**Product**
A six-axis arc-welding robot arm, delivered with wire feeder, wire spool and torch.

**Who needs it**
Builders of welding cells for shops that make frames, tanks and pipework. They bolt the arm to their own floor plate and plug it into their own control cabinet and welding supply. Volume: 1,500 a year.

**Work**
- Payload 10 kg at the tool face, torch included.
- Reach 1,440 mm from the slewing axis to the wrist centre.
- Slewing at least 150° to each side. The tool turns at least 180° each way about its last axis.
- Speeds of at least 150°/s at the three main axes, then 250, 200 and 450°/s towards the tool.
- Repeatability ±0.1 mm.
- Welding at 350 A for a third of the time, or 200 A without a break.
- The torch enters corners and follows pipe seams without its cable catching on work or fixtures.

**Fits and supply**
- Wire spools to ISO 544, up to 300 mm across and 103 mm wide, with bores from 50.5 mm. A full one holds 15 kg. Operators change it without tools.
- Servo supply 220 V, 3,000 W.
- At most 220 kg, complete with a full spool.

**Surroundings and safety**
- Indoors, among spatter and grinding dust, which must stay out of drives and wiring.
- The arm stays where it is when power fails.
- If control fails at full speed, the three main axes are caught before the machine is wrecked. Whatever is spent in doing so can be replaced.
- It still knows its position after three months without power.

**Open**
Layout, drives, materials, processes and suppliers.

The designer's answer:

**What 10 kg at full stretch asks**

The links are 180 mm from slewing axis to shoulder, 600 mm to the elbow, then 200 mm up and 630 mm out to the wrist centre. Stretched, that is 180 + 600 + √(200² + 630²) = 1,441 mm. A kilogram at the wrist centre costs the shoulder 12.4 N m, and one at the elbow 5.9 N m. With full payload I estimate 523 N m at the shoulder (J2) and 164 N m at the elbow (J3). These two figures steer most of the design.

**The torch cable goes through the arm**

A cable looped over the forearm is easier to fit, but it stands proud exactly where the torch enters a corner, and it winds up as the tool turns. I run it through the middle instead: 50 mm clear in the forearm's roll axis (J4) and 45 mm in the wrist. A swivel at the torch keeps J4 and J6 from twisting it. Its copper is 60 mm². At 350 A for a third of the time, the heating equals 350/√3 = 202 A, or 3.4 A/mm².

The feeder sits behind the elbow, in line with this passage. The spool could ride on the elbow too, but 15.6 kg at 0.6 m adds 92 N m to J2. It goes on the turret, and a loose hose leads the wire up.

**Slewing, shoulder and elbow**

J1 and J2 use cycloidal reducers of size 40E, rated 412 N m with a peak of 1,029. J3 uses a 20E, rated 167 N m. Their own main bearings carry the links, so no separate bearings are needed.

- J2: a 1.5 kW servo of 4.8 N m through 153 to 1 gives 734 N m before losses.
- J3: a 750 W servo of 2.4 N m through 121 to 1 gives 290 N m.
- J1: the stretched arm has about 70 kg m². Rated torque brings it to 170°/s in 70 × 2.97 / 412 = 0.5 s.

A spring balancer would relieve J2, but it must stay clear of the arm through 245° of swing, beside two cable looms. I leave it out, so J2 exceeds its rating when it holds full payload at full stretch. Its reducer must become an 80E, rated 784 N m, which costs a few kilograms, wider seats in turret and arm, and stops set further out, the rear one still clear of J1's servo as that is lowered in.

**Forearm roll with a hole in it**

The 20E is 145 mm across and full of gears in the middle. The elbow's barrel is 148 mm outside and needs a 50 mm way. A single spur stage of 36.2 to 1 with a 14-tooth pinion would need a wheel of about 507 teeth, half a metre across at module 1. Two stages, 19 to 77 and 14 to 125, give 36.2 to 1 in a flat case behind the barrel. The 400 W servo then gives 1.27 × 36.2 = 46 N m before losses; I rate the axis at 36 for now.

A split wheel removes the last mesh's play. Three springs of 100 N at 49 mm turn its sprung half with 14.7 N m: full payload with its centre at the tool face and the wrist bent square puts about 12 N m on J4, and springs of 70 N would hold only 10. The sprung half is 5 mm wide. Its teeth carry 14.7 / 0.0625 = 235 N, which presses their flanks with about 830 MPa of 930 allowed; at 4 mm nothing would be left. A crossed-roller bearing of 70 × 100 × 13 carries wheel and hollow spindle.

**Wrist motors set back**

Two 100 W servos on the bend axis would be the short way. Placed 273 and 216 mm behind it, they save J3 about 0.7 × 9.81 × (0.273 + 0.216) = 3.4 N m, more than J3 has to spare. Belts lead forward on each side of the torch line. J5 has a strain wave unit, 100 to 1 with its belt, rated 22 N m. Payload and wrist need about 12 with the load's centre at the tool face, and about 21 with it 100 mm ahead. J6 goes through belt, bevel pair and a ring gear round the bore, 51.7 to 1. Its 11 N m holds 10 kg at 110 mm off the axis.

**Castings that double as cable ducts**

At this volume patterns and core boxes are worthwhile, and sand cores give closed rooms for the looms. Base, turret and lower arm are ductile iron, the base for the sake of its stop pin's socket. The castings from the elbow outward are A356, because weight there loads J2 and J3. Sand-cast faces mostly get 1.5° draft and 3 mm stock where they are milled. The cast covers are made in gravity dies, with at least 2.5° draft. Flat covers and brackets are laser cut; gears are hobbed from tempered 42CrMo4. Servos, reducers, bearings, belts, bevels, connectors, feeder and torch are bought.

**Cables that survive slewing**

The J1 servo stands on the slewing axis, so cables cannot rise there. They roll in two loops in the ring-shaped room round the reducer, between a polyethylene trough and an acetal glide. The servo loom continues inside the lower arm; the welding loom follows its outside under two saddles. The wrist leads cross J4 in three loose turns round the spindle. Gaskets and shaft seals close the rooms of elbow and forearm, a gasket the base's panel, and a V-ring the gap under the turret. The turret's own top stays partly open for the servo leads, so an 8 mm kerb stands round the cable way in its deck.

**Catching a runaway**

J1 meets a mild steel pin of 30 mm. It bends at 30³/6 × 330 MPa = 1,485 N m, which is 35 kN at its 43 mm lever. Over 18.5 mm that takes 639 J. The stretched arm has about 310 J, and a servo still pushing at three times its rating, 3 × 4.8 × 121 = 1,742 N m, adds 1,742 × 18.5 / 182 = 177 J. A pin of 25 mm would take only 370 of these 487.

The turret's lug bears the 35 kN with 35,000 × 7 / (17 × 30²/6) = 96 MPa. In the pin's socket, 44 mm deep, leverage makes it 95 kN over the upper 24.5 mm. If the 9 mm walls beside the pin had to carry all of that, they would see 95,000 / (2 × 9 × 24.5) = 215 MPa. Ductile iron yields at about 250; grey iron could crack.

J2 and J3 have cast lugs under polyurethane caps. I estimate 70 kN for J2 at full speed. At the lug's root that gives 70,000 × 9.5 / (26 × 34²/6) = 133 MPa.

**Building and servicing**

The turret, with its J1 reducer, is lowered onto the base and screwed from below. Then come J2, lower arm, elbow, forearm and wrist. The wrist belts slip over open-sided pulleys before their motors are drawn back. Harnesses go in before the wiring rooms are closed. Grease plugs serve J1 to J4 and the wrist gears. An eccentric cartridge resets the J6 mesh after wear.

**Check against the brief**

- Payload at full reach: missed as a continuous rating. J2 holds 523 N m against 412, though within its peak. I expect about 320 N m root mean square in working moves, to be tested. J3 has 3 N m left with the load's centre at the tool face; 30 mm further out, or half a kilogram more at the wrist, uses it up. Its 164 N m is an estimate, so all that hangs on J3 must be weighed before release.
- Reach: met, 1,441 mm.
- Turning: met, ±167° at J1 and ±210° at J6.
- Speeds: met, 170°/s at the main axes, then 300, 220 and 500. The fastest motor is J6's, at about 4,430 rpm of 5,000 when J5 turns at full speed too.
- Repeatability: to be tested. J6's ring mesh has 0.032 mm of play at 37.2 mm radius, or 0.057 mm at a nozzle 66 mm off axis. J4's springs outweigh the full payload by 2.7 N m with the load's centre at the tool face; about 28 mm further out uses that up, and the mesh's play returns. The wide half of its wheel bears load and springs together: about 720 MPa on the flanks while J4 holds 12 N m, but 1,000 at its rated 36, over the 930 allowed. The rating must drop to 29 N m, and the wheel's wear is to be tested too.
- Welding current: to be tested for temperature. The arm's loom has 48 mm², so 4.2 A/mm².
- Cable clearance: missed by the wire hose, to be tested for the torch line, which runs inside the arm but lies open in the forearm's fork, where its slack moves as the wrist bends. The wire hose is the weak spot: its slack bows out to 780 mm left of the slewing axis, and a sprung holder on the turret must draw it in before release. Its travel has to be worked out, and the cell must leave room for what still stands out.
- Spool: met, with a hand knob, a 50 mm axle for 103 mm width, and a guard 305 mm wide inside at the spool's inner rim.
- Supply: 220 V is met; 3,000 W is to be tested, since the six servos add up to 4,350 W if all work at rating together. Their power in working moves has to be worked out first, and the buyer asked whether his controller can cap it.
- Mass: to be weighed. I estimate 198 kg, and J2's larger reducer and seats bring a few more, which leaves less than a tenth below 220.
- Dust and spatter: missed in the turret, whose lid leaves a notch where the servo leads rise, and in the base, which is open to it through the deck; elsewhere to be tested. The grommet in the elbow's cable entry leaves 0.5 mm round its loom, which a turn of silicone tape on the loom fills. A larger lid, sealed round leads and servo, must close the turret's top, and a grommet the slot where the arm's loom leaves the turret's side pocket; J1's servo then needs a heat test.
- Power failure: met. J2's brake holds 8 × 153 = 1,224 N m against 523, J3's 484 against 164, J4's 58 and J5's 35 against about 12 each, and J6's 18 against its rated 11. J1 bears no weight.
- Runaway: to be tested. By calculation J1's pin takes 639 J, against 310 + 177 = 487 J from the arm and a servo that still pushes. J2 and J3 have no such sum yet: what the 8 mm cheeks of their caps can absorb must be calculated. The pin stands only 0.5 mm from the V-ring, but both sit still on the base. Renewing the pin means hoisting the turret off.
- Position memory: met by calculation. One 2.4 Ah cell at 0.4 mA lasts 250 days, and there are two.

The model that follows doesn't yet have J2's larger reducer with its seats and stops, J4's lower rating, the wire hose's holder, or the turret's larger lid and its pocket's grommet, and all of them hold up its release.

design.py (build123d, millimetres) builds the pieces and their assembly, and ends with product, the parts list, where each made piece names the folder of its shop programs. Its other words: bodies: what moves as one, the first standing still; joins: how the copies of a body hold; joints: a tree, each at 0 in the pose drawn; holds_by: the pair that keeps a setting, or hand, or load; couples: gears, screws, belts and cables; cables: drawn only; order: each copy with the way it comes from, and how far; show: about six seconds of the product at work; stands: false if it is held, hung or bolted down; mounted: what a wall, door or bench holds; yearly: how many are made in a year; spec: the ratings, loads, sizes and flows of such a product; drives: what moves each axis; tools: tool points with their payload; unit: two parts of one bought reducer or screw; harnesses: wires and cables with their ends, holds and runs, cut to length; tolerances: datums, sizes and fits that matter, by piece. Part 1 of 5:

FILE: design.py
"""Six-axis arc-welding robot with a hollow wrist: 1,440 reach, 10 kg payload, with feeder, spool and torch."""

import functools
import math
from collections import namedtuple

from build123d import *


# ---- Axes and pose
J2_X, J2_Z = 180, 435  # shoulder, from the slewing axis and the floor
ARM_L = 600  # shoulder to elbow
ROLL_V = 200  # elbow to the roll axis
FORE_L = 630  # elbow to the wrist centre, along the roll axis
FLANGE_X = 100  # wrist centre to the tool flange
LEAN, RISE, BEND = 22, 28, 68  # lower arm back from upright, forearm above level, wrist below the forearm

# ---- Foundry
DRAFT, DIE_DRAFT, STOCK = 1.5, 2.5, 3  # degrees in sand and in a die; machining stock
SHUT_OFF = 3  # degrees, where the halves of a mould close on each other
BEARING_GRIP = 0.012  # mean interference of the bearing seats, k5 and N7
SLIP = 0.02  # play of a ring that slides into its seat
PILOT_PLAY, PILOT_DEPTH = 0.02, 5  # the reducers' pilots, the middle of H7; over 100 across they are circle milled
FACE_GROOVE, RING_LEAD = (3, 1.5), 1.5  # for O-rings of cord 2: width and depth in a face, length of the cone before a bore
SCALLOP, HEAD_SEAT = 9, 8  # the covers' screw recesses: width, height of the floor
GASKET_T = 1  # NBR sheet under the covers of the wiring rooms

Cycloid = namedtuple("Cycloid", "od pcd count m pilot rear flange front out out_d out_m row pitch pin pin_x")
RV40 = Cycloid(190, 175, 16, 8, 160, 24, 24, 44, 52, 135, 12, 38, 28, 8, 50)  # size 40E, at J1 and J2
RV20 = Cycloid(145, 135, 16, 6, 124, 22, 20, 36, 43, 105, 10, 32, 21, 6, 40)  # size 20E, at J3
J1_RATIO, J2_RATIO, J3_RATIO = 121, 153, 121
INPUT_TEETH = {121: 12, 153: 10}
MOTOR_GAP = 28  # motor flange to the back of its cycloidal reducer
INPUT_D, INPUT_HUB, INPUT_FACE = 32, 50, 18  # input gear: its hub, where that ends from the motor flange, length of its teeth
PLANETS = 7  # the planet gears begin so far under a carrier's face, and the input gear ends there
Servo = namedtuple("Servo", "side length flange pilot pcd m shaft reach key")
SERVO_1500 = Servo(110, 178, 12, 95, 130, 8, 19, 45, 6)
SERVO_750 = SERVO_1500._replace(length=155)
SERVO_400 = Servo(60, 118, 7, 50, 70, 5, 14, 30, 5)
SERVO_100 = Servo(40, 106, 5, 30, 46, 4, 8, 25, 3)
MOTOR_CORNERS, CAP_D, BRAKE_SCREWS = 146, 74, (112, 4, 0, 27)  # large servos: across the flange's corners, encoder cap, the ring of screws on the brake housing
LARGE_SOCKETS = {"motor": (67, 62, 22), "brake": (64, 36, 14), "encoder": (49, 14, 16)}  # from the axis, from the back end, across
Wave = namedtuple("Wave", "od flange pcd count m body back out out_d out_pcd out_count out_m input_d")
WAVE_17 = Wave(84, 7, 74, 8, 3, 64, 19, 14, 54, 30, 8, 4, 16)  # flat unit at J5
BELT_PITCH, BELT_W, PULLEY_HUB, PULLEY_L = 3, 9, 7.5, 20  # HTD 3M
Belt = namedtuple("Belt", "driver driven teeth")
J5_BELT, J6_BELT = Belt(24, 30, 214), Belt(18, 60, 190)

# ---- Gears of J4 and J6
Stage = namedtuple("Stage", "module pinion wheel shift backlash")  # the pinion is shifted out and the wheel in; each has half the backlash
J4_FAST, J4_SLOW, J6_STAGE = Stage(1, 19, 77, 0, 0.05), Stage(1, 14, 125, 0.4, 0.08), Stage(0.8, 12, 93, 0.4, 0.032)
FAST_CENTRES, SLOW_CENTRES, GEAR_OFFSET = (stage.module * (stage.pinion + stage.wheel) / 2 for stage in (J4_FAST, J4_SLOW, J6_STAGE))
BEVELS, BEVEL_BORE = Stage(0.8, 15, 30, 0, 0.01), 5
CARTRIDGE_D, CARTRIDGE_FLAT, ECCENTRIC = 22, 9, 0.4
PIVOT_SHIM, SHIM_RING = 0.5, (8.1, 10.5, 1)  # picked at assembly, to set the bevel pinion and the bevel wheel
KEY, CROSS_PIN = (2, 10), (2, 10)  # DIN 6885 and ISO 8752, on the J6 shafts
INPUT_BEARING, PINION_BEARING, PIVOT_BEARING, FLANGE_BEARING = (8, 22, 7), (8, 19, 6), (30, 42, 7), (60, 90, 13)  # 608, 698, 6806, crossed rollers
ROLL_BEARING, COUNTER_BEARING = (70, 100, 13), (10, 26, 8)  # crossed rollers, 6000
COUNTER_D, COUNTER_KEY, WHEEL_PCD, WHEEL_PIN = 12, (4, 14), 63, (4, 20)  # the J4 countershaft under its wheel, and its key; the roll wheel's screws and slotted pin
SCISSOR_T, SCISSOR_PLAY, WHEEL_HUB, CIRCLIP = 5, 0.1, 80, (76.5, 2.5)  # the scissor ring turns on the roll wheel's hub, behind a DIN 471 ring
SPRING_R, SPRING_COUNT, SPRING_SLOT, SPRING_PIN = 49, 3, 8, (6, 10)
SPRING_WIRE, SPRING_D, SPRING_TURNS, SPRING_L, SPRING_FREE = 1.25, 6.3, 8.5, 16.5, 25  # 11.7 N/mm: 100 N each, 14.7 N m in all, more than wrist and full payload weigh on J4 with the load's centre at the tool face
FLAT_DEPTH, NIP = 0.5, 0.2  # flats under set screws; gap under a retainer, so that it clamps its bearing ring
ROLL_SEAL, LINER_SEAL, FLANGE_SEAL, GEAR_SEAL = (125, 137, 7), (55, 68, 8), (70, 80, 5), (50, 58, 4)
SEAL_LEAD = (48, 2.5)  # the cone on which the ring gear enters its seal, against the lip: small end and length

# ---- End stops: cast lugs, each under a polyurethane cap, which is renewed after an overrun at speed. Zero: a gauge pin passes a pair of holes or notches across each joint.
Cap = namedtuple("Cap", "lug width height cheek m screw_y pin_y")  # the lug's thickness, width and height; the cap's cheeks, screw and pin hole
J1_CAP, ARM_CAP, CAP_FLOOR = Cap(30, 12, 17, 8, 5, 0, None), Cap(34, 26, 17, 8, 6, -5.5, 6.5), 3
J1_LUG_R = 168  # the turret's lug; its cap lands on the base's stop pin at 168 degrees
STOP_PIN_R, STOP_PIN_D, STOP_PIN_Z = 182, 30, (64, 156)
STOP_SOCKET_Z, STOP_POCKET = 108, (32, 67)
ZERO_PIN, WRIST_ZERO_PIN = 6, 4

# ---- Base
FOOT, FOOT_T, ANCHORS, ANCHOR_D = 340, 20, 290, 18  # for M16 anchors
DRUM_D, DRUM_BORE, DRUM_H, FLOOR_T = 336, 312, 155, 12
BOX_BACK, BOX_FRONT, BOX_W, BOX_LOW, BOX_TOP, NECK_W = -266, -195, 280, 10, 142, 200
BASE_WALL, PEDESTAL_D, WEB_T = 10, 154, 16
MARK_X, J1_ZERO_X = -219, -208  # end of the zero-mark lugs; their pin
FOOT_BLEND, FOOT_HOLE = 8, (155, 112)
TROUGH_R, TROUGH_T, TROUGH_SPAN = (96, 155.5), 2.5, 124  # the cable loops roll in it; degrees to each side of the front
TROUGH_GATE, GATE_POCKET = (130, 0), (18, 2)  # the stub of the trough's sprue hangs free in a pocket of the floor
DRAIN_X, DRAIN_Y, DRAIN_Z, DRAIN_D = -50, -4, 39, 12  # J1's grease drain
PANEL_T = 4
V_RING = (320, 333, 8)  # closes the gap under the turret: its seat, outside and fitted width
MOTOR_PORT, CODER_PORT, WELD_PORT, FEED_PORT, GAS_PORT = (78, 76), (28, 76), (-35, 43), (-113, 98), (-90, 43)  # y, z
HAN_FLANGE, HAN_HOLES, HAN_CUT, HAN_TABS = (43, 93), (32, 83), (35, 65), (27, 69)  # heavy-duty housing, size 10 B
DOOR_AT, DOOR, DOOR_HOLES, DOOR_CUT, DOOR_T = (-48, 98), (96, 62), (88, 54), (78, 50), 2
BOARD, BOARD_HOLES, BOARD_T, STANDOFF_L = (76, 48), (68, 40), 1.6, 12
CELL_ROWS = (14.5, -3.1)

# ---- Turret
TURRET_R, TURRET_WALL, DECK_LOW, DECK_TOP, RIM_Z = 188, 9, 158, 170, 287
J1_SEAT, J2_SEAT, BOSS_D = 98, 22, 196  # case seats: above the floor, right of the middle
COWL = [(158, 188, 185, 188), (205, 196, 185, 188), (250, 213, 177, 186), (290, 233, 162, 177),
        (335, 254, 134, 140), (380, 268, 112, 110), (425, 274, 100, 100)]  # height, nose, right shoulder forward and across
SWEEP, SWEEP_VIEW = [(-106, RIM_Z + STOCK), (-3, 314), (89, 368), (152, 428)], 35  # the left wall's top edge, as seen from that bearing
DOME_TOP, WEB_X = 320, 82
POCKET = [(-139, 175, 10), (98, 175, 12), (110, 205, 16), (21, RIM_Z, 0), (-139, RIM_Z, 0)]  # cable pocket: x, z, radius
POCKET_Y, PAD_Y, LID_T, LID_BORE = 222, 192, 2, 106
GLAND_AT, BLANK_AT, BLANK_D = (-99, 254), (6, 258), 25
LIFT_EYES, LIFT_BOSS = [(-60, -170), (-76, 144)], 32  # M12 threads for eye bolts, which come out once the robot stands
# It is hoisted on three legs, with the lower arm 12 degrees back and J3 at 106; the centre of mass then lies 40 inside them.
SHOULDER_EYE = (196, 13, 527)  # the third thread, on the shoulder boss
DECK_WAY, DECK_WAY_SPAN = (101, 157), 61  # the cable way in the deck: radii, degrees to each side of the rear
KERB = (6, 8)  # round that way, against grit that lies on the deck: width and height
GLIDE_R, GLIDE_T, GLIDE_SPAN = (115, 154), 2, 116
SEAL_TRACK = (315, 335)  # milled under the deck for the V-ring's lip
J2_STOP_R, J2_STOPS, J2_BUFFER_AT = 116, (-52, 195), 14  # the arm's lug: radius, where on the turret its cap lands, and its angle on the arm
STOP_BLOCK = 26
STOP_TOE, STOP_BLEND = 14, 6  # before each block: length and radius of its blend into the web
STOP_GUSSETS = [(20, 16), (34, 40)]  # behind the front and the rear block: length, and depth under the reducer's seat

# ---- Lower arm: x toward the elbow, y to the rear, z outward
ARM_SIDE = [(0, 0, 96), (190, -290, -250), (340, -680, -653), (ARM_L, 0, 74), (250, -1299, 1400)]  # arcs: centre, radius
ARM_CROWN, ARM_BOW, ARM_CAMBER = (295, 151), 2200, (520, 1400)  # outer face: highest point, radius along; both faces' radii across
ARM_INNER, ARM_PARTING, ARM_WALL, ARM_EDGE = (58, 71), 86, 9, 7
ARM_WINDOWS = [[(0, 0, 86), (123, 24, 44)], [(ARM_L, 0, 64), (484, 26, 40)]]
ARM_GATE = (250, 100.6)  # the gate is milled off flat, on the crest of the back
J2_ROWS, J3_ROWS = -72, -90  # how far the rows of carrier screws are turned, from lying along y
INNER_CLAMPS, INNER_CLAMP_Z = [(126, 26), (482, 26)], 101
OUTER_CLAMPS, OUTER_CLAMP_Z = [(192, 27), (394, 31)], 152
J3_SEAT, J3_WEB_T, J3_STOP_R, J3_STOPS = 42, 14, 92, (15, 95)
PEG_D, PEG_TOP, GUSSET = 28, 62, (44, 20)  # the elbow's stop pegs; length and width of the gusset behind each, which brings 70 kN down to 70 MPa

# ---- Elbow: x along the roll axis, y up from the elbow axis, z toward the lower arm
STRUT = [(0, 0, 84), (52, -64, 10), (244, 131, 10), (240, 190, 10), (110, 190, 10), (78, 118, -22), (-38, 82, 24)]
STRUT_HALF, ELBOW_WALL = 39, 7
BARREL_D, BARREL_BORE, BARREL_BACK, BARREL_FRONT = 148, 131, 90, 259
J4_SEAT, J4_SHOULDER, J4_MOTOR_X, LOBE, LOBE_WALL = 133, 19, 127, 84, 13
SHOULDER_BORE, RETAINER, RETAINER_PCD, RETAINER_T = 92, (90, 124), 110, 5  # on both sides of the roll bearing's outer ring
COUNTER_BOSS, COUNTER_CORE, COUNTER_BACK, FAST_TEETH, SLOW_TEETH = 34, 21, 67, (77, 85), (96, 108)  # the countershaft's bosses, their cores and its rear end; x of the two wheels' faces
COVER_DOWELS = [(48, 56), (100, -42)]
GEAR_COVER_H, COVER_WALL = 32, 4
COVER_PLUGS, PLUG_BOSS_D, PLUG_BOSS_Z = [(108, 16), (-50, 0)], 13, (19, 30)  # J4's grease goes in at the fast mesh and out past the roll wheel
GREASE_WAY_D, GREASE_WAY_L, GREASE_WAY_R, GREASE_WAY_ANGLE = 5, 20, 51, 60  # slants from the room behind the J3 reducer out to its filler
GREASE_RAMP = (-5, 5, -9, 16)  # cast square to that way, for its drill to start on
TUNNEL = [(103, 268, 34), (103, 112, 34), (238, 112, 40), (238, 268, 38)]
TUNNEL_Z, SIDE_COVER_H, SPOUT_AT, SPOUT_ANGLE, SPOUT_W = 128, 48, (94, 102), 48, 36
SPOUT_H, GROMMET_X, GROMMET_T = 33, 22, 8  # inside the spout; its grommet
LEAD_AT, LEAD_PLATE_D, LEAD_HOLE = (122, 72), 68, 38
BRACKET_X, BRACKET_T, BRACKET_HALF = -86, 5, 40
SLEEVE_BORE, ROLL_BORE, SLEEVE_L, SLEEVE_FLANGE = 50, 55, 5, (72, 5)  # the torch line's way, and the bore that it lines
LINER_X, TIE_POST_AT, TIE_POST_L = 204, (183, 244), 35  # the barrel's liner begins here; the wrist leads are tied to the post
TIE_MOUNT_AT, TIE_MOUNT_SIDE, TIE_MOUNT_H = (184, 56), 19, 4.5  # x, z: the leads of J3 and J4 are tied here, clear of the spindle
SPINDLE_TUBE, SPINDLE_FRONT, SPIGOT, LINER_RIM = 66, 14, (62, 3), 2
SPINDLE_NECK, SPINDLE_CHEEK = (80, 33), (124, 39)  # across, and where they end from the bearing
LEAD_WAY_R, LEAD_WAY_D = 51, 16  # the wrist leads pass spindle and forearm here

# ---- Forearm: x as on the elbow, y up from the roll axis
FORE_BACK, FORE_HALF, FORE_WALL, THROAT_X = 261, 86, 5, 275
FORE_SCREW_R, FORE_SCREW_FACE = 38, 14  # the screws to the roll spindle stand in pairs, on faces this wide that are cut through the bore
FORE_SIDE = [(282, 0, 14), (306, -2, 14), (385, -124, -128), (FORE_L, 0, 56), (350, -230, 331), (292, 76, 24)]
THROAT_HALF, FORK_HALF, CEILING, BRIDGE_END = 48, 63, 39, 462
COVER_H, COVER_EDGE = 21, 12
COVER_HOLES = [(312, 93), (400, 91), (509, 67), (601, 53), (678, -8), (579, -37), (476, -9), (381, 11), (298, -8), (275, 35)]
WRIST_MOTOR_Y, LEDGE_Z, PLATE_T, PLATE, PLATE_SLOTS = 65, 72, 4, (72, 20), 58
J5_SEAT, J5_BOSS, J5_BOSS_Z, PULLEY_Z = 56, 94, 48, 77

# ---- Wrist: x toward the flange, z along the bend axis
CHEEK_R, RIGHT_CHEEK, LEFT_CHEEK = 42, (30, 45), (-62, -23)
RIGHT_FACE, LEFT_FACE = 44.5, -61  # the cheeks as milled, clear of the cast fork
BLOCK, BLOCK_R, BLOCK_BACK, BLOCK_FRONT, NOSE_X = 118, 30, 49, 78, 88
CHAMBER_D, CHAMBER_X, GEAR_X, BEARING_X, JOURNAL_END = 80, 55, 56.5, 68, 84
RING_STEP = (70, 1)  # the ring gear's shoulder touches only the flange bearing's inner ring
NOSE_SPIGOT, NOSE_SHIM = 100, (80, 89.8, 0.2)  # the shim is picked so that the housing clamps the split ring as it closes on the wrist
BOSS_ROOM = 4  # milled into the wrist, round the fork's cast reducer boss
CROSS_BORE, CAP_T, REAR_BEARING_X, TOOL_BORE = 40, 3.5, 21, 45
PIVOT_PILOT, PIVOT_FLANGE, PIVOT_END, BEVEL_END = 44, 62, 76, 61
J5_ZERO_AT = (36, 21)
TOOL_PCD, TOOL_PIN = 60, 4

# ---- Welding equipment
SPOOL_AT, SPOOL_D, SPOOL_W, SPOOL_BORE = (-204, 343), 260, 100, 50.5  # axle and guard also take an ISO 544 S300: 300 x 103, bore 50.5 to 53
GUARD_D, GUARD_H, GUARD_T, GUARD_DRAFT = 320, 100, 3, 3
SPOOL_PLATE_T, SPOOL_TOP, SPOOL_LIP = 6, 525, 92
SPOOL_BRACKET = [(-349, SPOOL_TOP, 0), (-349, 425, 4), (-98, 176, 20), (69, 176, 12), (69, 270, 12), (-62, 270, 20), (-254, 465, 4), (-254, SPOOL_TOP, 0)]
GUIDE_AT, GUIDE_L = (-314, 255), 110
CONDUIT_LOOP = [["turret", (-345, 335, 774), (-0.35, 1, 0.25)], ["lower arm", (-505, 770, 752), (-1, 0.4, -0.3)], ["lower arm", (-600, 770, 735), (-1, -0.4, 0)],
                ["lower arm", (-688, 665, 757), (-0.3, -1, 0.28)]]  # the wire hose's slack bows out to the left, clear of the arm's plane
AXLE_FLANGE, AXLE_D, AXLE_NOSE, KNOB = (90, 11), 50, (42, 10), (72, 16)
KNOB_CUP, KNOB_BOSS, KNOB_FLOOR = 63, 20, 8
DRAG_KEYWAY = (8, 15, 14)
FELT_T, DRAG_PLATE_T, DRAG_SPRING_D, DRAG_SPRING_L, DRAG_SPRING_FREE = 3, 1, (54, 62.6), 8, 14  # 8 N/mm: 48 N on a spool 100 wide, 72 N on one of 103
GUARD_BUSH, BUSH_COLLAR = 10, 1  # steel bushes carry the clamp through the guard
FEEDER_FRONT, FEEDER_L, FEEDER_H, BOOT_L = -17, 200, 150, 48
FEEDER_W = 124
NECK_X, NECK_ANGLE, NOZZLE = 350, 25, (79, 156)  # the torch's bend; the nozzle from there
TRUNK_D, ARM_LOOM_D, WELD_LOOM_D, LEAD_D, WRIST_LOOM_D = 25, 20, 18, 14, 11  # bundles under their clamps
LinedClip = namedtuple("LinedClip", "d reach")  # the bundle, and its axis to the screw
TRUNK_CLIP, WELD_CLIP = LinedClip(TRUNK_D, 21), LinedClip(WELD_LOOM_D, 19)  # at both ends of the J1 loops
CLIP_W, CLIP_T, CLIP_LINING, CLIP_BEND, CLIP_GRIP = 15, 1, 1.8, 1.5, 2.2
FLOOR_CLIP_AT, DECK_CLIP_AT = 138, 126  # degrees from the front: the servo trunk is held on the left, the welding loom on the right
CLIP_R, DECK_CLIP_Z = 114, 128  # their screws, and the top of the turret's ears

# ---- Threads: pitch, clearance hole, cap head, hexagon key, button head
Thread = namedtuple("Thread", "pitch clear head key button")
METRIC = {3: Thread(0.5, 3.4, 5.5, 2.5, 5.7), 4: Thread(0.7, 4.5, 7, 3, 7.6), 5: Thread(0.8, 5.5, 8.5, 4, 9.5), 6: Thread(1, 6.6, 10, 5, 10.5),
          8: Thread(1.25, 9, 13, 6, 14), 10: Thread(1.5, 11, 16, 8, 17.5), 12: Thread(1.75, 13.5, 18, 10, 21)}

UNDER_HEAD = {"Bonded seal": {5: (9, 1), 8: (14, 1)}, "Conical washer": {10: (16, 1.5), 12: (18, 2)}}  # outside, thickness

X, Y, Z = Vector(1, 0, 0), Vector(0, 1, 0), Vector(0, 0, 1)
CUT, HERE = Mode.SUBTRACT, Location()


# ================================================================ Places
def axis_at(point, way, x=None):
    """A place whose z points along way."""
    return Plane(point, x_dir=(Y if abs(Vector(way).X) > 0.9 else X) if x is None else x, z_dir=way).location


def polar(r, angle):
    return r * math.cos(math.radians(angle)), r * math.sin(math.radians(angle))


def spot(place, *point):
    return (place * Location(Vector(*point))).position


def aim(place, way):
    return spot(place, way) - place.position


def ring(place, pcd, count, z=0, start=0):
    return [spot(place, *polar(pcd / 2, start + 360 * k / count), z) for k in range(count)]


def grid(place, size, z=0):
    return [spot(place, i * size[0] / 2, k * size[1] / 2, z) for i, k in ((1, 1), (-1, 1), (-1, -1), (1, -1))]


def carrier_rows(place, rv, z):
    return [spot(place, side * rv.row, k * rv.pitch, z) for side in (1, -1) for k in (-1, 0, 1)]


def carrier_pin(place, rv):
    return place * axis_at((rv.pin_x, rv.pitch / 2, rv.out), Z, (rv.pin_x, rv.pitch / 2))


def input_end(rv):
    return MOTOR_GAP + rv.rear + rv.out - PLANETS


def pitch_r(teeth):
    return teeth * BELT_PITCH / (2 * math.pi)


def centres(belt):
    """Distance between the pulleys of a belt."""
    free = (belt.teeth - (belt.driver + belt.driven) / 2) * BELT_PITCH / 4
    return free + math.sqrt(free**2 - (pitch_r(belt.driven) - pitch_r(belt.driver)) ** 2 / 2)


# The links. From the lower arm on, z is parallel to the shoulder axis and points to the robot's right.
BASE = TURRET = HERE
ARM = axis_at((J2_X, 0, J2_Z), -Y) * Rot(0, 0, 90 + LEAN)
ELBOW = ARM * Pos(ARM_L, 0, 0) * Rot(0, 0, RISE - 90 - LEAN)
FORE = ELBOW * Pos(0, ROLL_V, 0)
WRIST = FORE * Pos(FORE_L, 0, 0) * Rot(0, 0, -BEND)
GASKET = Pos(0, 0, GASKET_T)

# On base and turret
J1_UNIT = axis_at((0, 0, J1_SEAT), -Z)
J1_CARRIER = J1_UNIT * Rot(0, 0, 90)
J2_UNIT = axis_at((J2_X, -J2_SEAT, J2_Z), -Y)
J1_MOTOR = J1_UNIT * Pos(0, 0, -RV40.rear - MOTOR_GAP) * Rot(0, 0, -90)
J2_MOTOR = J2_UNIT * Pos(0, 0, -RV40.rear - MOTOR_GAP) * Rot(0, 0, 180)
PANEL_FACE = axis_at((BOX_BACK, 0, (BOX_LOW + BOX_TOP) / 2), -X, -Y)
PANEL = PANEL_FACE * GASKET
MOTOR_SOCKET, CODER_INLET, WELD_SOCKET, FEED_SOCKET, GAS_INLET, DOOR_FACE = (
    axis_at((BOX_BACK - GASKET_T - PANEL_T, *port), -X, -Y) for port in (MOTOR_PORT, CODER_PORT, WELD_PORT, FEED_PORT, GAS_PORT, DOOR_AT))
BATTERY_DOOR = DOOR_FACE * GASKET
BATTERY_BOARD = BATTERY_DOOR * Pos(0, 0, -STANDOFF_L) * Rot(0, 180, 0)
LID = Pos(0, 0, RIM_Z)
SIDE_PLATE = axis_at((0, -POCKET_Y, 0), -Y)
SIDE_GLAND = SIDE_PLATE * Pos(*GLAND_AT, PANEL_T)
FLOOR_CLIPS, DECK_CLIPS = ([axis_at((*polar(CLIP_R, a), z), Z, polar(1, a)) for a in (at, -at)] for at, z in ((FLOOR_CLIP_AT, FLOOR_T + 4), (DECK_CLIP_AT, DECK_CLIP_Z)))
POCKET_CLIP = axis_at((40, -POCKET_Y, 215), Y, (-1, 0, 1.2))
DRAIN = axis_at((-PEDESTAL_D / 2 - 2, DRAIN_Y, DRAIN_Z), -X)
DRAIN_L = DRAIN.position.X - BOX_BACK + 2 * PANEL_T
SPOOL_PLATE = axis_at((0, PAD_Y + SPOOL_PLATE_T, 0), -Y)
GUARD = axis_at((SPOOL_AT[0], PAD_Y + SPOOL_PLATE_T + BUSH_COLLAR, SPOOL_AT[1]), Y)
AXLE = GUARD * Pos(0, 0, GUARD_T)
SPOOL = AXLE * Pos(0, 0, AXLE_FLANGE[1])
AXLE_L = AXLE_FLANGE[1] + SPOOL_W + FELT_T + DRAG_PLATE_T + DRAG_SPRING_L
SPOOL_KNOB = AXLE * Pos(0, 0, AXLE_L + KNOB_FLOOR - KNOB[1])
GUIDE = Pos(*GUIDE_AT, SPOOL_TOP)
J1_BUFFER = axis_at((J1_LUG_R, 0, DECK_LOW - J1_CAP.width / 2 - 1), X)

# On the lower arm
J2_CARRIER = Pos(0, 0, J2_SEAT) * Rot(0, 0, J2_ROWS)
J3_CARRIER = Pos(ARM_L, 0, J3_SEAT) * Rot(0, 0, J3_ROWS)
ARM_BUFFERS = [axis_at((*polar(J2_STOP_R, J2_BUFFER_AT), 46), -Z, polar(1, J2_BUFFER_AT + 90)), axis_at((ARM_L - J3_STOP_R, 0, 65), -Z, -Y)]
INNER_SADDLES = [Pos(*at, INNER_CLAMP_Z) for at in INNER_CLAMPS]
OUTER_SADDLES = [Pos(*at, OUTER_CLAMP_Z) for at in OUTER_CLAMPS]

# On the elbow
ROLL = axis_at((0, ROLL_V, 0), X)
J3_UNIT = Pos(0, 0, J3_SEAT)
J3_MOTOR = J3_UNIT * Pos(0, 0, -RV20.rear - MOTOR_GAP) * Rot(0, 0, -90)
GREASE_WAY = J3_MOTOR * Pos(0, -GREASE_WAY_R, MOTOR_GAP - 6) * Rot(-GREASE_WAY_ANGLE, 0, 0)
GEAR_CASE = axis_at((0, ROLL_V, 0), X, -Z)  # its x points to the J4 servo
LOBE_X, CASE_FLOOR = SLOW_CENTRES + FAST_CENTRES, J4_MOTOR_X - LOBE_WALL
COUNTER = GEAR_CASE * Pos(SLOW_CENTRES, 0, 0)
ROLL_WHEEL = GEAR_CASE * Rot(0, 0, 180 / J4_SLOW.wheel)
SCISSOR = ROLL_WHEEL * Pos(0, 0, SLOW_TEETH[1]) * Rot(0, 0, math.degrees(J4_SLOW.backlash / J4_SLOW.module / J4_SLOW.wheel))  # sprung against the pinion's other flanks
SPRING_PLACES = [Rot(0, 0, 360 * k / SPRING_COUNT) * Pos(SPRING_R, -SPRING_SLOT, 0) for k in range(SPRING_COUNT)]  # on the roll wheel; each spring runs along y from there
J4_MOTOR = axis_at((J4_MOTOR_X, ROLL_V, -LOBE_X), -X, -Y)
J4_ROTOR = J4_MOTOR * Rot(0, 0, -90)
GEAR_COVER = axis_at((BARREL_BACK, ROLL_V, 0), -X, -Z)
SLEEVE = GEAR_COVER * Pos(0, 0, GEAR_COVER_H)
SIDE_FACE, LEAD_FACE = Pos(0, 0, TUNNEL_Z), axis_at((*LEAD_AT, -J3_SEAT), -Z)
SIDE_COVER, LEAD_PLATE = SIDE_FACE * GASKET, LEAD_FACE * GASKET
SPOUT = Pos(*SPOUT_AT, 0) * Rot(0, 0, SPOUT_ANGLE)
GROMMET = SPOUT * axis_at((GROMMET_X, 0, 0), X)
SPOUT_CLIP = axis_at((149, 131, TUNNEL_Z), Z, polar(1, SPOUT_ANGLE + 90))
TIE_POST = Pos(*TIE_POST_AT, BARREL_D / 2 + 2)
TIE_MOUNT = axis_at((TIE_MOUNT_AT[0], TUNNEL[1][1] + ELBOW_WALL + 2, TIE_MOUNT_AT[1]), Y, (-1, 0, -3))
FEEDER = Pos(FEEDER_FRONT, ROLL_V, 0)

# On the forearm
SPINDLE_X = J4_SEAT + ROLL_BEARING[2]
SPINDLE = axis_at((SPINDLE_X, 0, 0), X)
SPINDLE_L = FORE_BACK - SPINDLE_X
LEAD_BUSH = axis_at((FORE_BACK - SPINDLE_FRONT, LEAD_WAY_R, 0), X)
J5_UNIT = axis_at((FORE_L, 0, J5_SEAT), -Z)
J5_ZERO = axis_at(Vector(J5_ZERO_AT) + (FORE_L, 0, -FORK_HALF - FORE_WALL), -Z)
J5_MOTOR, J6_MOTOR = (axis_at((FORE_L - math.sqrt(centres(belt) ** 2 - WRIST_MOTOR_Y**2), WRIST_MOTOR_Y, side * LEDGE_Z), Z * side, -X)
                      for belt, side in ((J5_BELT, 1), (J6_BELT, -1)))
J5_DRIVER, J6_DRIVER = (motor * Pos(0, 0, PULLEY_Z - LEDGE_Z) * Rot(0, 0, 90) for motor in (J5_MOTOR, J6_MOTOR))
PIVOT = axis_at((FORE_L, 0, 0), -Z, polar(1, -BEND))
PIVOT_FACE = LEDGE_Z - PIVOT_SHIM
J6_SHAFT = PIVOT * Rot(0, 0, 180 / BEVELS.pinion)
PINION_PIN = axis_at((0, 0, BEVEL_END - 2.8), X)  # on that shaft
J5_DRIVEN, J6_DRIVEN = Pos(FORE_L, 0, PULLEY_Z), J6_SHAFT * Pos(0, 0, PULLEY_Z)

# On the wrist
TWIST = axis_at((0, 0, 0), X, -Z)
PINION = TWIST * Pos(GEAR_OFFSET, 0, 0)
CARTRIDGE = PINION * Pos(0, ECCENTRIC, 0)
RING = TWIST * Rot(0, 0, 180 / J6_STAGE.wheel)
J5_OUTPUT = axis_at((0, 0, J5_SEAT), -Z)
NECK = axis_at((NECK_X, 0, 0), polar(1, -NECK_ANGLE), -Z)


# ================================================================ Machined features and screws
# Points lie on a feature's floor (Seat, Groove, Flat) or at its mouth (Cone, Drill, Tap); way points out of the metal.
Seat = namedtuple("Seat", "name points way d depth bore fit", defaults=(0, False))  # bore: the opening in its floor; fit: H7 with a lead-in
Groove = namedtuple("Groove", "name points way d depth inner")
Flat = namedtuple("Flat", "name points way d depth")  # a band d wide along the points
Cone = namedtuple("Cone", "name points way d depth")  # 30 degrees a side, to lead an O-ring into a bore
Drill = namedtuple("Drill", "name points way d depth reamed square", defaults=(0, False))  # reamed: so deep; square: with a flat floor
Tap = namedtuple("Tap", "name points way d depth through")
LEAD_IN = 0.5
SCREW_SETS = []


class Screws:
    """A set of like screws on a link. The heads bear at the points, or on a ring that lies there, and look along way; grip is what they pass before their thread.
    All go in with medium thread lock, except those that are opened in service or carry current."""

    def __init__(self, name, m, length, grip, link, points, way, kind="Cap", on=None, locked=True, grade=""):
        lift = UNDER_HEAD[on][m][1] if on else 0
        self.name, self.m, self.length, self.grip, self.link, self.kind, self.on, self.grade = name, m, length, grip + lift, link, kind, on, grade
        self.points, self.way = [Vector(p) + Vector(way) * lift for p in points], Vector(way)
        self.piece = f"{kind} screw M{m}x{length}" + " with thread lock" * locked
        before = sum(len(s.points) for s in SCREW_SETS if s.piece == self.piece)
        self.copies = [f"{self.piece}-{before + k + 1}" for k in range(len(points))]
        before = sum(len(s.rings) for s in SCREW_SETS if (s.on, s.m) == (on, m))
        self.rings = [f"{on} M{m}-{before + k + 1}" for k in range(len(points)) if on]
        SCREW_SETS.append(self)

    def below(self, depth, place):
        return [spot(place.inverse(), p - self.way * depth) for p in self.points], aim(place.inverse(), self.way)

    def clear(self, place=HERE, start=0, d=None, depth=None):
        return Drill(self.name, *self.below(start, place), d or METRIC[self.m].clear, depth or self.grip - start)

    def tapped(self, place=HERE, through=0):
        return Tap(self.name, *self.below(self.grip, place), self.m, through or math.ceil(self.length - self.grip + 2 * METRIC[self.m].pitch), bool(through))

    def partly_through(self, wall, thin):
        """Tapped holes, of which those at thin places go through the wall."""
        return [tap._replace(points=[p for p in tap.points if thin(p) == tap.through]) for tap in (self.tapped(), self.tapped(through=wall))]

    def from_below(self, place=HERE, more=0):
        return Drill(self.name, self.below(self.grip, place)[0], -aim(place.inverse(), self.way), METRIC[self.m].clear, self.grip + more)

    def sunk(self, d, depth, place=HERE):
        return Seat(self.name, *self.below(0, place), d, depth)


def motor_screws(name, link, motor, servo, length, grip, count=4):
    return Screws(name, servo.m, length, grip, link, ring(motor, servo.pcd, count, -servo.flange, 45), aim(motor, -Z))


def case_screws(name, link, unit, rv, length):
    return Screws(name, rv.m, length, rv.flange, link, ring(unit, rv.pcd, rv.count, rv.flange), aim(unit, Z), grade="12.9")


def carrier_screws(name, link, carrier, rv, length, web):
    """On hardened conical washers, with liquid gasket on the carrier's pads. Six M12 at 55 kN hold 2,170 N m by friction, and the dowel more"""
    return Screws(name, rv.out_m, length, web, link, carrier_rows(carrier, rv, rv.out + web), aim(carrier, Z), on="Conical washer", grade="12.9")


def set_screw(name, link, hub, m, length, shaft, z):
    return Screws(name, m, length, 0, link, [spot(hub, shaft / 2 + length, 0, z)], aim(hub, X), "Set")


def grease_plugs(name, link, place, way, *points, m=8, length=10):
    return Screws(f"{name} grease plug", m, length, 0, link, [spot(place, *p) for p in points], way, "Button", on="Bonded seal", locked=False)


def pair(places, span, z):
    return [spot(place, 0, side * span / 2, z) for place in places for side in (1, -1)]


J1_CASE = case_screws("J1 reducer case", TURRET, J1_UNIT, RV40, 40)
J2_CASE = case_screws("J2 reducer case", TURRET, J2_UNIT, RV40, 40)
J3_CASE = case_screws("J3 reducer case", ELBOW, J3_UNIT, RV20, 35)
J1_OUT = carrier_screws("J1 carrier", BASE, J1_CARRIER, RV40, 35, WEB_T)
J2_OUT = carrier_screws("J2 carrier", ARM, J2_CARRIER, RV40, 35, WEB_T)
J3_OUT = carrier_screws("J3 carrier", ARM, J3_CARRIER, RV20, 30, J3_WEB_T)
J1_FIX = motor_screws("J1 servo", TURRET, J1_MOTOR, SERVO_1500, 25, 12)
J2_FIX = motor_screws("J2 servo", TURRET, J2_MOTOR, SERVO_1500, 25, 12)
J3_FIX = motor_screws("J3 servo", ELBOW, J3_MOTOR, SERVO_750, 25, 12)
J4_FIX = motor_screws("J4 servo", ELBOW, J4_MOTOR, SERVO_400, 16, SERVO_400.flange)
J5_FIX = motor_screws("J5 servo", FORE, J5_MOTOR, SERVO_100, 10, SERVO_100.flange, 2)
J6_FIX = motor_screws("J6 servo", FORE, J6_MOTOR, SERVO_100, 10, SERVO_100.flange, 2)
J1_END, J2_END, J3_END = (Screws("input gear", 6, length, input_end(rv) - SERVO_1500.reach, link, [spot(motor, 0, 0, input_end(rv))], aim(motor, Z))
                          for link, motor, rv, length in ((TURRET, J1_MOTOR, RV40, 65), (TURRET, J2_MOTOR, RV40, 65), (ELBOW, J3_MOTOR, RV20, 55)))
PLUG_R, J1_PLUG_WALL = 66, 21  # beside the large servos; each chamber has a filler and a drain
J1_PLUG = grease_plugs("J1", TURRET, Pos(0, 0, J1_SEAT + RV40.rear + 2 + J1_PLUG_WALL), Z, (0, -PLUG_R))
J1_DRAIN = grease_plugs("J1 drain", BASE, DRAIN, -X, (0, 0, DRAIN_L))
J2_PLUG = grease_plugs("J2", ARM, J2_CARRIER, Z, (0, -50, RV40.out + WEB_T))
J2_FILLER = grease_plugs("J2 servo side", TURRET, J2_MOTOR, Y, (0, -PLUG_R))
J3_PLUG = grease_plugs("J3", ARM, J3_CARRIER, Z, *((0, y, RV20.out + J3_WEB_T) for y in (37, -37)))
J3_FILLER = grease_plugs("J3 servo side", ELBOW, J3_MOTOR, -Z, (0, -PLUG_R))
WRIST_PLUGS = grease_plugs("wrist", WRIST, HERE, Y, (0, CHEEK_R - 2, -GEAR_OFFSET), (62, BLOCK / 2 - 2, 0), m=5, length=12)  # in at the bevel gears, out at the ring gear
J4_PLUGS = grease_plugs("J4", ELBOW, GEAR_COVER, -X, *((*at, PLUG_BOSS_Z[1]) for at in COVER_PLUGS), m=5, length=12)
J4_CASE = Screws("roll bearing retainer", 5, 16, RETAINER_T + NIP, ELBOW, ring(GEAR_CASE, RETAINER_PCD, 10, J4_SEAT - RETAINER_T)[1:], -X)
MOTOR_PINION_END = J4_MOTOR_X - FAST_TEETH[0] + 1
J4_END = Screws("motor pinion", 5, 30, MOTOR_PINION_END - SERVO_400.reach, ELBOW, [spot(J4_MOTOR, 0, 0, MOTOR_PINION_END)], -X)
J4_OUT = Screws("roll wheel", 4, 20, SLOW_TEETH[1] - SLOW_TEETH[0] + NIP, ELBOW, ring(ROLL, WHEEL_PCD, 12, SLOW_TEETH[0]), -X, grade="12.9")  # they hold 240 N m by friction
FORE_FIX = Screws("forearm", 6, 25, THROAT_X - FORE_BACK, FORE, [(THROAT_X, *polar(FORE_SCREW_R, a)) for a in (50, 70, 110, 130, 170, 190, 230, 250, 290, 310)], X)
FORE_PAIRS = list(zip(FORE_FIX.points[::2], FORE_FIX.points[1::2]))
J5_CASE = Screws("J5 reducer case", WAVE_17.m, 12, WAVE_17.flange, FORE, ring(J5_UNIT, WAVE_17.pcd, WAVE_17.count, -WAVE_17.flange, 15), Z)
J5_OUT = Screws("J5 output", 4, 20, 11, WRIST, ring(J5_OUTPUT, WAVE_17.out_pcd, WAVE_17.out_count, WAVE_17.out + 11, 30), -Z)
J5_PLATE, J6_PLATE = (Screws("motor plate", 4, 12, PLATE_T, FORE, pair([motor * Rot(0, 0, 90)], PLATE_SLOTS, PLATE_T), aim(motor, Z)) for motor in (J5_MOTOR, J6_MOTOR))
PIVOT_FIX = Screws("wrist pivot", 4, 12, PIVOT_END - PIVOT_FACE, FORE, ring(PIVOT, 53, 4, PIVOT_END, 45 - BEND), -Z)
NOSE_FIX = Screws("bearing housing", 5, 16, 5, WRIST, grid(TWIST, (84, 84), BLOCK_FRONT + 5), X)
FLANGE_FIX = Screws("tool flange", 3, 16, 10, WRIST, ring(TWIST, 53, 6, JOURNAL_END + 10, 30), X)
TOOL_FIX = Screws("tool", 4, 16, 9, WRIST, ring(TWIST, TOOL_PCD, 6, FLANGE_X + 9), X)
TORCH_FIX = Screws("torch clamp", 5, 20, 11, WRIST, [(206, 24, -10)], -Z)
J5_GRUB, J6_GRUB, J5_HUB = (set_screw("pulley", FORE, hub, 4, 5, SERVO_100.shaft, 4) for hub in (J5_DRIVER, J6_DRIVER, J5_DRIVEN))
J6_HUB = set_screw("pulley", FORE, J6_DRIVEN, 4, 5, INPUT_BEARING[0] - 2 * FLAT_DEPTH, 4)
WHEEL_GRUB = set_screw("bevel wheel", WRIST, PINION, 4, 4, PINION_BEARING[0] - 2 * FLAT_DEPTH, 12)
CARTRIDGE_GRUBS = Screws("cartridge", 4, 10, 0, WRIST, [spot(CARTRIDGE, x, CARTRIDGE_FLAT + 10, (REAR_BEARING_X + CHAMBER_X) / 2) for x in (4, -4)], Y, "Set")
PANEL_FIX = Screws("panel", 5, 16, PANEL_T + GASKET_T, BASE, grid(PANEL, (266, 118), PANEL_T) + grid(PANEL, (10, 122), PANEL_T)[::2], -X, "Button")
SOCKET_FIX = Screws("heavy-duty socket", 4, 8, 4, BASE, grid(MOTOR_SOCKET, HAN_HOLES, 4) + grid(CODER_INLET, HAN_HOLES, 4), -X)
DOOR_FIX = Screws("battery door", 3, 6, DOOR_T + GASKET_T, BASE, grid(BATTERY_DOOR, DOOR_HOLES, DOOR_T), -X, "Button", locked=False)
STANDOFF_FIX = Screws("standoff", 3, 6, DOOR_T, BASE, grid(BATTERY_DOOR, BOARD_HOLES, DOOR_T), -X, "Button")
BOARD_FIX = Screws("board", 3, 6, BOARD_T, BASE, grid(BATTERY_BOARD, BOARD_HOLES, BOARD_T), X, "Button")
TROUGH_FIX = Screws("trough", 4, 8, TROUGH_T, BASE, [(*polar(TROUGH_R[0] + 7, a), FLOOR_T + TROUGH_T) for a in (-100, 0, 100)], Z, "Button")
GLIDE_FIX = Screws("deck glide", 4, 8, GLIDE_T, TURRET, [(*polar(GLIDE_R[0] + 6, a), DECK_LOW - GLIDE_T) for a in (-108, -36, 36, 108)], -Z, "Button")
FLOOR_CLIP_FIX = Screws("floor clip", 6, 10, CLIP_GRIP, BASE, [spot(clip, 0, 0, CLIP_GRIP) for clip in FLOOR_CLIPS], Z, "Button")
DECK_CLIP_FIX = Screws("deck clip", 6, 12, CLIP_GRIP, TURRET, [spot(clip, 0, 0, CLIP_GRIP) for clip in DECK_CLIPS], Z, "Button")
POCKET_CLIP_FIX = Screws("pocket clip", 4, 6, 2, TURRET, [spot(POCKET_CLIP, 0, 0, 2)], Y, "Button")
SPOUT_CLIP_FIX = Screws("spout clip", 6, 12, 2, ELBOW, [spot(SPOUT_CLIP, 0, 0, 2)], Z, "Button")
EARTH_POINTS = [(BASE, Vector(-112, 0, FLOOR_T + 4)), (ELBOW, spot(SPOUT_CLIP, 42, -3, 0)), (TURRET, Vector(-20, 128, DECK_TOP + 3)),
                (ARM, spot(INNER_SADDLES[0], 18, 22, 0)), (FORE, spot(J5_MOTOR, PLATE_SLOTS / 2, -18, 0))]  # on a bare face of each link
EARTHS = [Screws("earth", 4, 8, 0.5, link, [point + Z * 0.5], Z, locked=False) for link, point in EARTH_POINTS]
BASE_EARTH, ELBOW_EARTH, TURRET_EARTH, ARM_EARTH, FORE_EARTH = EARTHS
LID_FIX = Screws("lid", 5, 12, LID_T, TURRET, [(*at, RIM_Z + LID_T) for at in (polar(174, 104), polar(174, 142), polar(174, 180), polar(172, 214), (-122, -204), (0, -204))], Z, "Button")
SIDE_FIX = Screws("side plate", 5, 12, PANEL_T, TURRET, [spot(SIDE_PLATE, *at, PANEL_T) for at in ((-99, 181), (-12, 181), (68, 181), (-20, 281), (-133, 262))], -Y, "Button")
SPOOL_FIX = Screws("spool bracket", 10, 20, SPOOL_PLATE_T, TURRET, grid(axis_at((0, PAD_Y, 222), Y), (94, 60), SPOOL_PLATE_T), Y)
AXLE_FIX = Screws("spool axle", 6, 20, SPOOL_PLATE_T + BUSH_COLLAR + GUARD_T, TURRET, ring(GUARD, 72, 3, -SPOOL_PLATE_T - BUSH_COLLAR, 73), -Y)
KNOB_STUD = Screws("knob stud", 8, 25, 16, TURRET, [spot(SPOOL_KNOB, 0, 0, -16)], -Y, "Set")
J1_STOP = Screws("J1 buffer", J1_CAP.m, 12, CAP_FLOOR, TURRET, [spot(J1_BUFFER, 0, J1_CAP.screw_y, J1_CAP.height + CAP_FLOOR)], X, "Button")
ARM_STOPS = Screws("buffer", ARM_CAP.m, 12, CAP_FLOOR, ARM, [spot(buffer, 0, ARM_CAP.screw_y, ARM_CAP.height + CAP_FLOOR) for buffer in ARM_BUFFERS], -Z, "Button")
INNER_FIX = Screws("inner saddle", 5, 12, 2, ARM, pair(INNER_SADDLES, 50, 2), Z, "Button")
OUTER_FIX = Screws("outer saddle", 5, 12, 2, ARM, pair(OUTER_SADDLES, 38, 2), Z, "Button")
GEAR_COVER_FIX = Screws("gear cover", 4, 16, HEAD_SEAT, ELBOW, [spot(GEAR_COVER, *at, HEAD_SEAT) for at in [*(polar(69.5, a) for a in (75, 145, 215, 285)), (118, 37), (118, -37)]], -X)
SLEEVE_FIX = Screws("guide sleeve", 4, 12, SLEEVE_FLANGE[1], ELBOW, ring(SLEEVE, 63, 4, SLEEVE_FLANGE[1]), -X)
SIDE_COVER_FIX = Screws("side cover", 4, 16, HEAD_SEAT + GASKET_T, ELBOW, [spot(SIDE_COVER, *at, HEAD_SEAT) for at in ((136, 258), (176, 258), (228, 222), (228, 180), (182, 122), (113, 176), (113, 226))], Z)
LEAD_FIX = Screws("lead plate", 4, 12, PANEL_T + GASKET_T, ELBOW, ring(LEAD_PLATE, 54, 4, PANEL_T), -Z)
BRACKET_FIX = Screws("feeder bracket", 6, 16, BRACKET_T, ELBOW, grid(axis_at((BRACKET_X, -4, -6), -X), (48, 38), BRACKET_T), -X)
FEEDER_FIX = Screws("feeder", 6, 16, BRACKET_T, ELBOW, grid(axis_at((-160, ROLL_V - FEEDER_H / 2 - 10, -6), -Y), (90, 38), BRACKET_T), -Y)
RIGHT_COVER_FIX, LEFT_COVER_FIX = (Screws("forearm cover", 4, 16, HEAD_SEAT + GASKET_T, FORE, [(*at, side * (FORE_HALF + GASKET_T + HEAD_SEAT)) for at in COVER_HOLES], Z * side) for side in (1, -1))

# ================================================================ Sketches and features
def arcs(circles, inset=0):
    """The face inside arcs (x, y, radius) that tangents join, counter-clockwise; a negative radius is hollow."""
    circles = [(Vector(x, y), r - inset) for x, y, r in circles]
    outward = []
    for (a, ra), (b, rb) in zip(circles, circles[1:] + circles[:1]):
        outward.append(math.degrees(math.atan2((b - a).Y, (b - a).X) - math.acos((ra - rb) / (b - a).length)))
    with BuildSketch() as sketch:
        with BuildLine():
            for k, (centre, r) in enumerate(circles):
                start, end, (after, r_after) = outward[k - 1], outward[k], circles[(k + 1) % len(circles)]
                turn = (end - start) % 360 - 360 * (r < 0)
                if r:
                    ThreePointArc(*(centre + Vector(polar(r, start + turn * f)) for f in (0, 0.5, 1)))
                Line(centre + Vector(polar(r, end)), after + Vector(polar(r_after, end)))
        make_face()
    return sketch.sketch


def corners(points, inset=0):
    """The face inside corners (x, y, radius), counter-clockwise."""
    circles = []
    for k, (x, y, r) in enumerate(points):
        here = Vector(x, y)
        a, b = (here - Vector(points[k - 1][:2])).normalized(), (Vector(points[(k + 1) % len(points)][:2]) - here).normalized()
        side = math.copysign(1, a.cross(b).Z)
        r = side * max(r - side * inset, min(r, 4))
        centre = here + Z.cross(a + b) * ((r + inset) / (1 + a.dot(b)))
        circles.append((centre.X, centre.Y, r))
    return arcs(circles)


def oblong(x0, x1, y0, y1, r=0):
    return corners([(x0, y0, r), (x1, y0, r), (x1, y1, r), (x0, y1, r)])


def centred(size, r=0):
    return oblong(-size[0] / 2, size[0] / 2, -size[1] / 2, size[1] / 2, r)


def discs(d, *points):
    with BuildSketch() as sketch:
        with Locations(*(tuple(p)[:2] for p in points or [(0, 0)])):
            Circle(d / 2)
    return sketch.sketch


def sector(radii, span, r):
    """Part of a ring, span degrees to each side of x, with round corners."""
    with BuildSketch() as sketch:
        with BuildLine():
            inner, outer = CenterArc((0, 0), radii[0], -span, 2 * span), CenterArc((0, 0), radii[1], -span, 2 * span)
            Line(inner @ 0, outer @ 0)
            Line(inner @ 1, outer @ 1)
        make_face()
        fillet(sketch.vertices(), r)
    return sketch.sketch


def pad(sketch, z0, z1, on=HERE, mode=Mode.ADD):
    """Extrudes a sketch from z0 to z1 of a place."""
    extrude(on * Pos(0, 0, z0) * sketch, amount=z1 - z0, dir=aim(on, Z), mode=mode)


def turned(profile, on=HERE, mode=Mode.ADD):
    """Revolves a profile of (diameter, z) about the z of a place."""
    with BuildSketch(Plane.XZ) as sketch:
        with BuildLine():
            Polyline(*((d / 2, z) for d, z in profile), close=True)
        make_face()
    revolve(on * sketch.sketch, Axis(on.position, aim(on, Z)), mode=mode)


def drafted(sketch, z0, z1, edge=0, draft=DRAFT):
    """A solid that narrows from the sketch at z0 to z1, where its edge is rounded."""
    with BuildPart() as solid:
        extrude(sketch, amount=abs(z1 - z0), dir=Z, taper=draft)
        if edge:
            fillet(solid.faces().sort_by(Axis.Z)[-1].edges(), edge)
    return (solid.part if z1 > z0 else solid.part.mirror(Plane.XY)).solid().translate((0, 0, z0))


def parted(sketch, z0, z1, edge=0, parting=0):
    """A solid with draft both ways from its parting."""
    with BuildPart() as solid:
        add([drafted(sketch, parting, z0, edge), drafted(sketch, parting, z1, edge)])
    return solid.part


def cutter(feature):
    """What a machined feature takes away."""
    with BuildPart() as tool:
        if isinstance(feature, Flat):
            place = axis_at(feature.points[0], feature.way)
            path = [spot(place.inverse(), p) for p in feature.points]
            with BuildSketch(Plane(place)):
                for a, b in zip(path, path[1:]):
                    with Locations(((a + b) / 2)):
                        SlotCenterToCenter((b - a).length, feature.d, rotation=math.degrees(math.atan2((b - a).Y, (b - a).X)))
            extrude(amount=feature.depth)
        elif isinstance(feature, Seat):
            mouth = [(feature.d, feature.depth - LEAD_IN), (feature.d + 2 * LEAD_IN, feature.depth)] if feature.fit else [(feature.d, feature.depth)]
            turned([(0, 0), (feature.d, 0), *mouth, (0, feature.depth)])
        elif isinstance(feature, Groove):
            turned([(feature.inner, 0), (feature.d, 0), (feature.d, feature.depth), (feature.inner, feature.depth)])
        elif isinstance(feature, Cone):
            turned([(0, -feature.depth), (feature.d, -feature.depth), (feature.d + 2 * feature.depth * math.tan(math.radians(30)), 0), (0, 0)])
        elif isinstance(feature, Tap) and not feature.through:
            core, floor = feature.d - METRIC[feature.d].pitch, -feature.depth - 2 * METRIC[feature.d].pitch
            turned([(0, floor), (core, floor), (core, -feature.depth), (feature.d, -feature.depth), (feature.d, 0), (0, 0)])
        else:
            pad(discs(feature.d), -feature.depth, 0)
    return tool.part.solids() if isinstance(feature, Flat) else [tool.part.solid().moved(axis_at(p, feature.way)) for p in feature.points]


def machine(*features):
    """Cuts faces and seats one by one, then all holes."""
    for feature in features:
        if not isinstance(feature, (Drill, Tap)):
            add(cutter(feature), mode=CUT)
    if holes := [tool for feature in features if isinstance(feature, (Drill, Tap)) for tool in cutter(feature)]:
        add(holes, mode=CUT)


def seat(name, place, z, way, d, depth, bore=0, fit=False):
    """A seat on the axis of a place, with its floor at z; way is 1 or -1 along that axis."""
    return Seat(name, [spot(place, 0, 0, z)], aim(place, Z * way), d, depth, bore, fit)


def flat(name, place, path, d, depth=STOCK + 1):
    return Flat(name, [spot(place, *p) for p in path], aim(place, Z), d, depth)


def square_path(half):
    return [(0, 0), (half, 0), (half, half), (-half, half), (-half, -half), (half, -half), (half, 0)]


def cycloid_seats(name, unit, rv, face_d):
    """Face and pilot bore for a reducer's case, and the servo's pilot bore in line with them."""
    return [seat(f"{name} case face", unit, 0, 1, face_d, STOCK + 1, rv.pilot - 2 * STOCK),
            seat(f"{name} grease room", unit, -rv.rear - 2, 1, rv.pilot - 10, STOCK + 1, SERVO_1500.pilot - 2 * STOCK),
            seat(f"{name} case pilot", unit, -rv.rear - 2, 1, rv.pilot + PILOT_PLAY, rv.rear + 2, rv.pilot - 2 * STOCK),
            seat(f"{name} servo pilot", unit, -rv.rear - MOTOR_GAP - STOCK - 1, 1, SERVO_1500.pilot, MOTOR_GAP + STOCK - 1, SERVO_1500.pilot - 2 * STOCK, True),
            Cone(f"{name} case pilot", [unit.position], aim(unit, Z), rv.pilot + PILOT_PLAY, RING_LEAD),
            Cone(f"{name} servo pilot", [spot(unit, 0, 0, -rv.rear - MOTOR_GAP - 1)], aim(unit, -Z), SERVO_1500.pilot, RING_LEAD + 1)]


def groove_d(rv):
    """The middle of the O-ring's groove under a carrier."""
    return rv.out_d - 2 * FACE_GROOVE[0]


def carrier_seats(name, carrier, rv):
    """Pilot, O-ring groove and dowel hole for a reducer's carrier."""
    (width, depth), way = FACE_GROOVE, aim(carrier, -Z)
    return [seat(f"{name} carrier pilot", carrier, rv.out, -1, rv.out_d + PILOT_PLAY, PILOT_DEPTH, fit=True),
            Groove(f"{name} O-ring groove", [spot(carrier, 0, 0, rv.out + depth)], way, groove_d(rv) + width, depth, groove_d(rv) - width),
            Drill(f"{name} dowel", [carrier_pin(carrier, rv).position], way, rv.pin, rv.pin + 2, rv.pin + 1)]


def zero_hole(point, way, depth, d=ZERO_PIN):
    return Drill("zero pin", [Vector(point)], way, d, depth, depth - 1)


def zero_notch(face, d):
    """Half round, in the rim of a round face, on its x."""
    return flat("zero notch", face * Pos(0, 0, -5), [(d / 2 + WRIST_ZERO_PIN, 0), (d / 2, 0)], WRIST_ZERO_PIN, 5)


def stop_lug(cap, more=0):
    """The lug under a cap, with its root at the origin; more widens it along y. At 70 kN, an overrun of J2 at full speed, it is stressed to 130 MPa."""
    return drafted(oblong(-cap.lug / 2, cap.lug / 2, -cap.width / 2, cap.width / 2 + more), 0, cap.height)


def cycloid_core(unit, rv):
    """The same bores as cast."""
    big, small, step, back = rv.pilot - 2 * STOCK, SERVO_1500.pilot - 2 * STOCK, STOCK - rv.rear - 2, -rv.rear - MOTOR_GAP - STOCK - 1
    turned([(0, STOCK + 1), (big, STOCK + 1), (big, step), (small, step), (small, back), (0, back)], unit, CUT)


# ================================================================ Castings
SIDE = axis_at((0, 0, 0), -Y)  # sketches in x and z; its z runs to the robot's right
ALONG = axis_at((0, 0, 0), X)  # sketches in y and z
PEDESTAL_Z = J1_SEAT - RV40.out
FLOOR_BOSSES = FLOOR_CLIP_FIX.tapped().points + BASE_EARTH.tapped().points


@functools.cache
def base_skin():
    toe = DRUM_D / 2 - 0.5
    with BuildPart() as blend:
        revolve(SIDE * corners([(0, FOOT_T - 4, 0), (toe + 12, FOOT_T - 4, 0), (toe + 12, FOOT_T - 1, 0), (toe, FOOT_T, FOOT_BLEND), (toe - 1, FOOT_T + 12, 0), (0, FOOT_T + 12, 0)]), Axis.Z)
        add(drafted(centred((FOOT - 1.5, FOOT - 1.5), 16), BOX_LOW, DRUM_H), mode=Mode.INTERSECT)
    with BuildPart() as base:
        add(parted(centred((FOOT, FOOT), 16), -STOCK, FOOT_T, 2, BOX_LOW))
        turned([(0, BOX_LOW), (DRUM_D, BOX_LOW), (DRUM_D - 6, DRUM_H), (0, DRUM_H)])
        box = [(-100, NECK_W / 2, 10), (BOX_FRONT, NECK_W / 2, 16), (BOX_FRONT, BOX_W / 2 + 2, 12), (BOX_BACK - STOCK - 1.5, BOX_W / 2 + 2, 6)]
        add(drafted(corners(box + [(x, -y, r) for x, y, r in box[::-1]]), BOX_LOW, BOX_TOP, 2, 1.1))
        add([Rot(0, 0, a) * drafted(arcs([(DRUM_D / 2 - 6, 0, 15), (DRUM_D / 2 - 16, 36, 10), (DRUM_D / 2 - 16, -36, 10)]), BOX_LOW, BOX_TOP, 5) for a in (128, 232)])  # ribs, blended into the drum
        add(drafted(oblong(MARK_X, -STOP_PIN_R - STOP_POCKET[0] / 2 - 2, -20, 20, 5), BOX_TOP - 2, DRUM_H))  # zero-mark lug
        add(blend.part)
    return base.part


@functools.cache
def base_room():
    """The ring-shaped room in which the cables roll as the turret slews, and the way to it from the panel"""
    with BuildPart() as room:
        pad(discs(DRUM_BORE), FLOOR_T, DRUM_H + 10)
        turned([(0, 0), (PEDESTAL_D + 4, 0), (PEDESTAL_D, PEDESTAL_Z + PILOT_DEPTH), (0, PEDESTAL_Z + PILOT_DEPTH)], mode=CUT)
        fillet(room.edges().filter_by(GeomType.CIRCLE).group_by(Axis.Z)[0], 15)
        pad(discs(30, *FLOOR_BOSSES), 0, FLOOR_T + 4 + STOCK, mode=CUT)
        add(drafted(discs(GATE_POCKET[0], TROUGH_GATE), FLOOR_T, FLOOR_T - GATE_POCKET[1], draft=30))
        low, top = BOX_LOW + BASE_WALL + 1, BOX_TOP - BASE_WALL - 1
        pad(oblong(BASE_WALL - NECK_W / 2, NECK_W / 2 - BASE_WALL, low, top, 10), BOX_BACK, -110, ALONG)
        pad(oblong(BASE_WALL - BOX_W / 2, BOX_W / 2 - BASE_WALL, low, top, 16), BOX_BACK - 10, BOX_FRONT - BASE_WALL, ALONG)
        half, foot = STOP_POCKET[1] / 2 + BASE_WALL, STOP_PIN_Z[0] - 6
        boss = [(half, top + 1, 0), (-half, top + 1, 0), (-half, STOP_SOCKET_Z - 1, 10), (-22, foot, 10), (22, foot, 10), (half, STOP_SOCKET_Z - 1, 10)]
        pad(corners(boss), -STOP_PIN_R - 24, -STOP_PIN_R + 24, ALONG, CUT)  # holds the stop pin
    return room.part


def base_pocket():
    """For the heads of the carrier's screws"""
    return parted(discs(128), -STOCK - 20, PEDESTAL_Z - WEB_T - STOCK, 3, -STOCK - 1)


@functools.cache
def base_casting():
    with BuildPart() as base:
        add(base_skin())
        add([base_room(), base_pocket()], mode=CUT)
    return base.part


DRAIN_HOLES = [Tap("drain pipe", [DRAIN.position], -X, 8, 12, False), Drill("drain", [DRAIN.position], -X, 5, DRAIN_X - DRAIN.position.X - 1.5)]
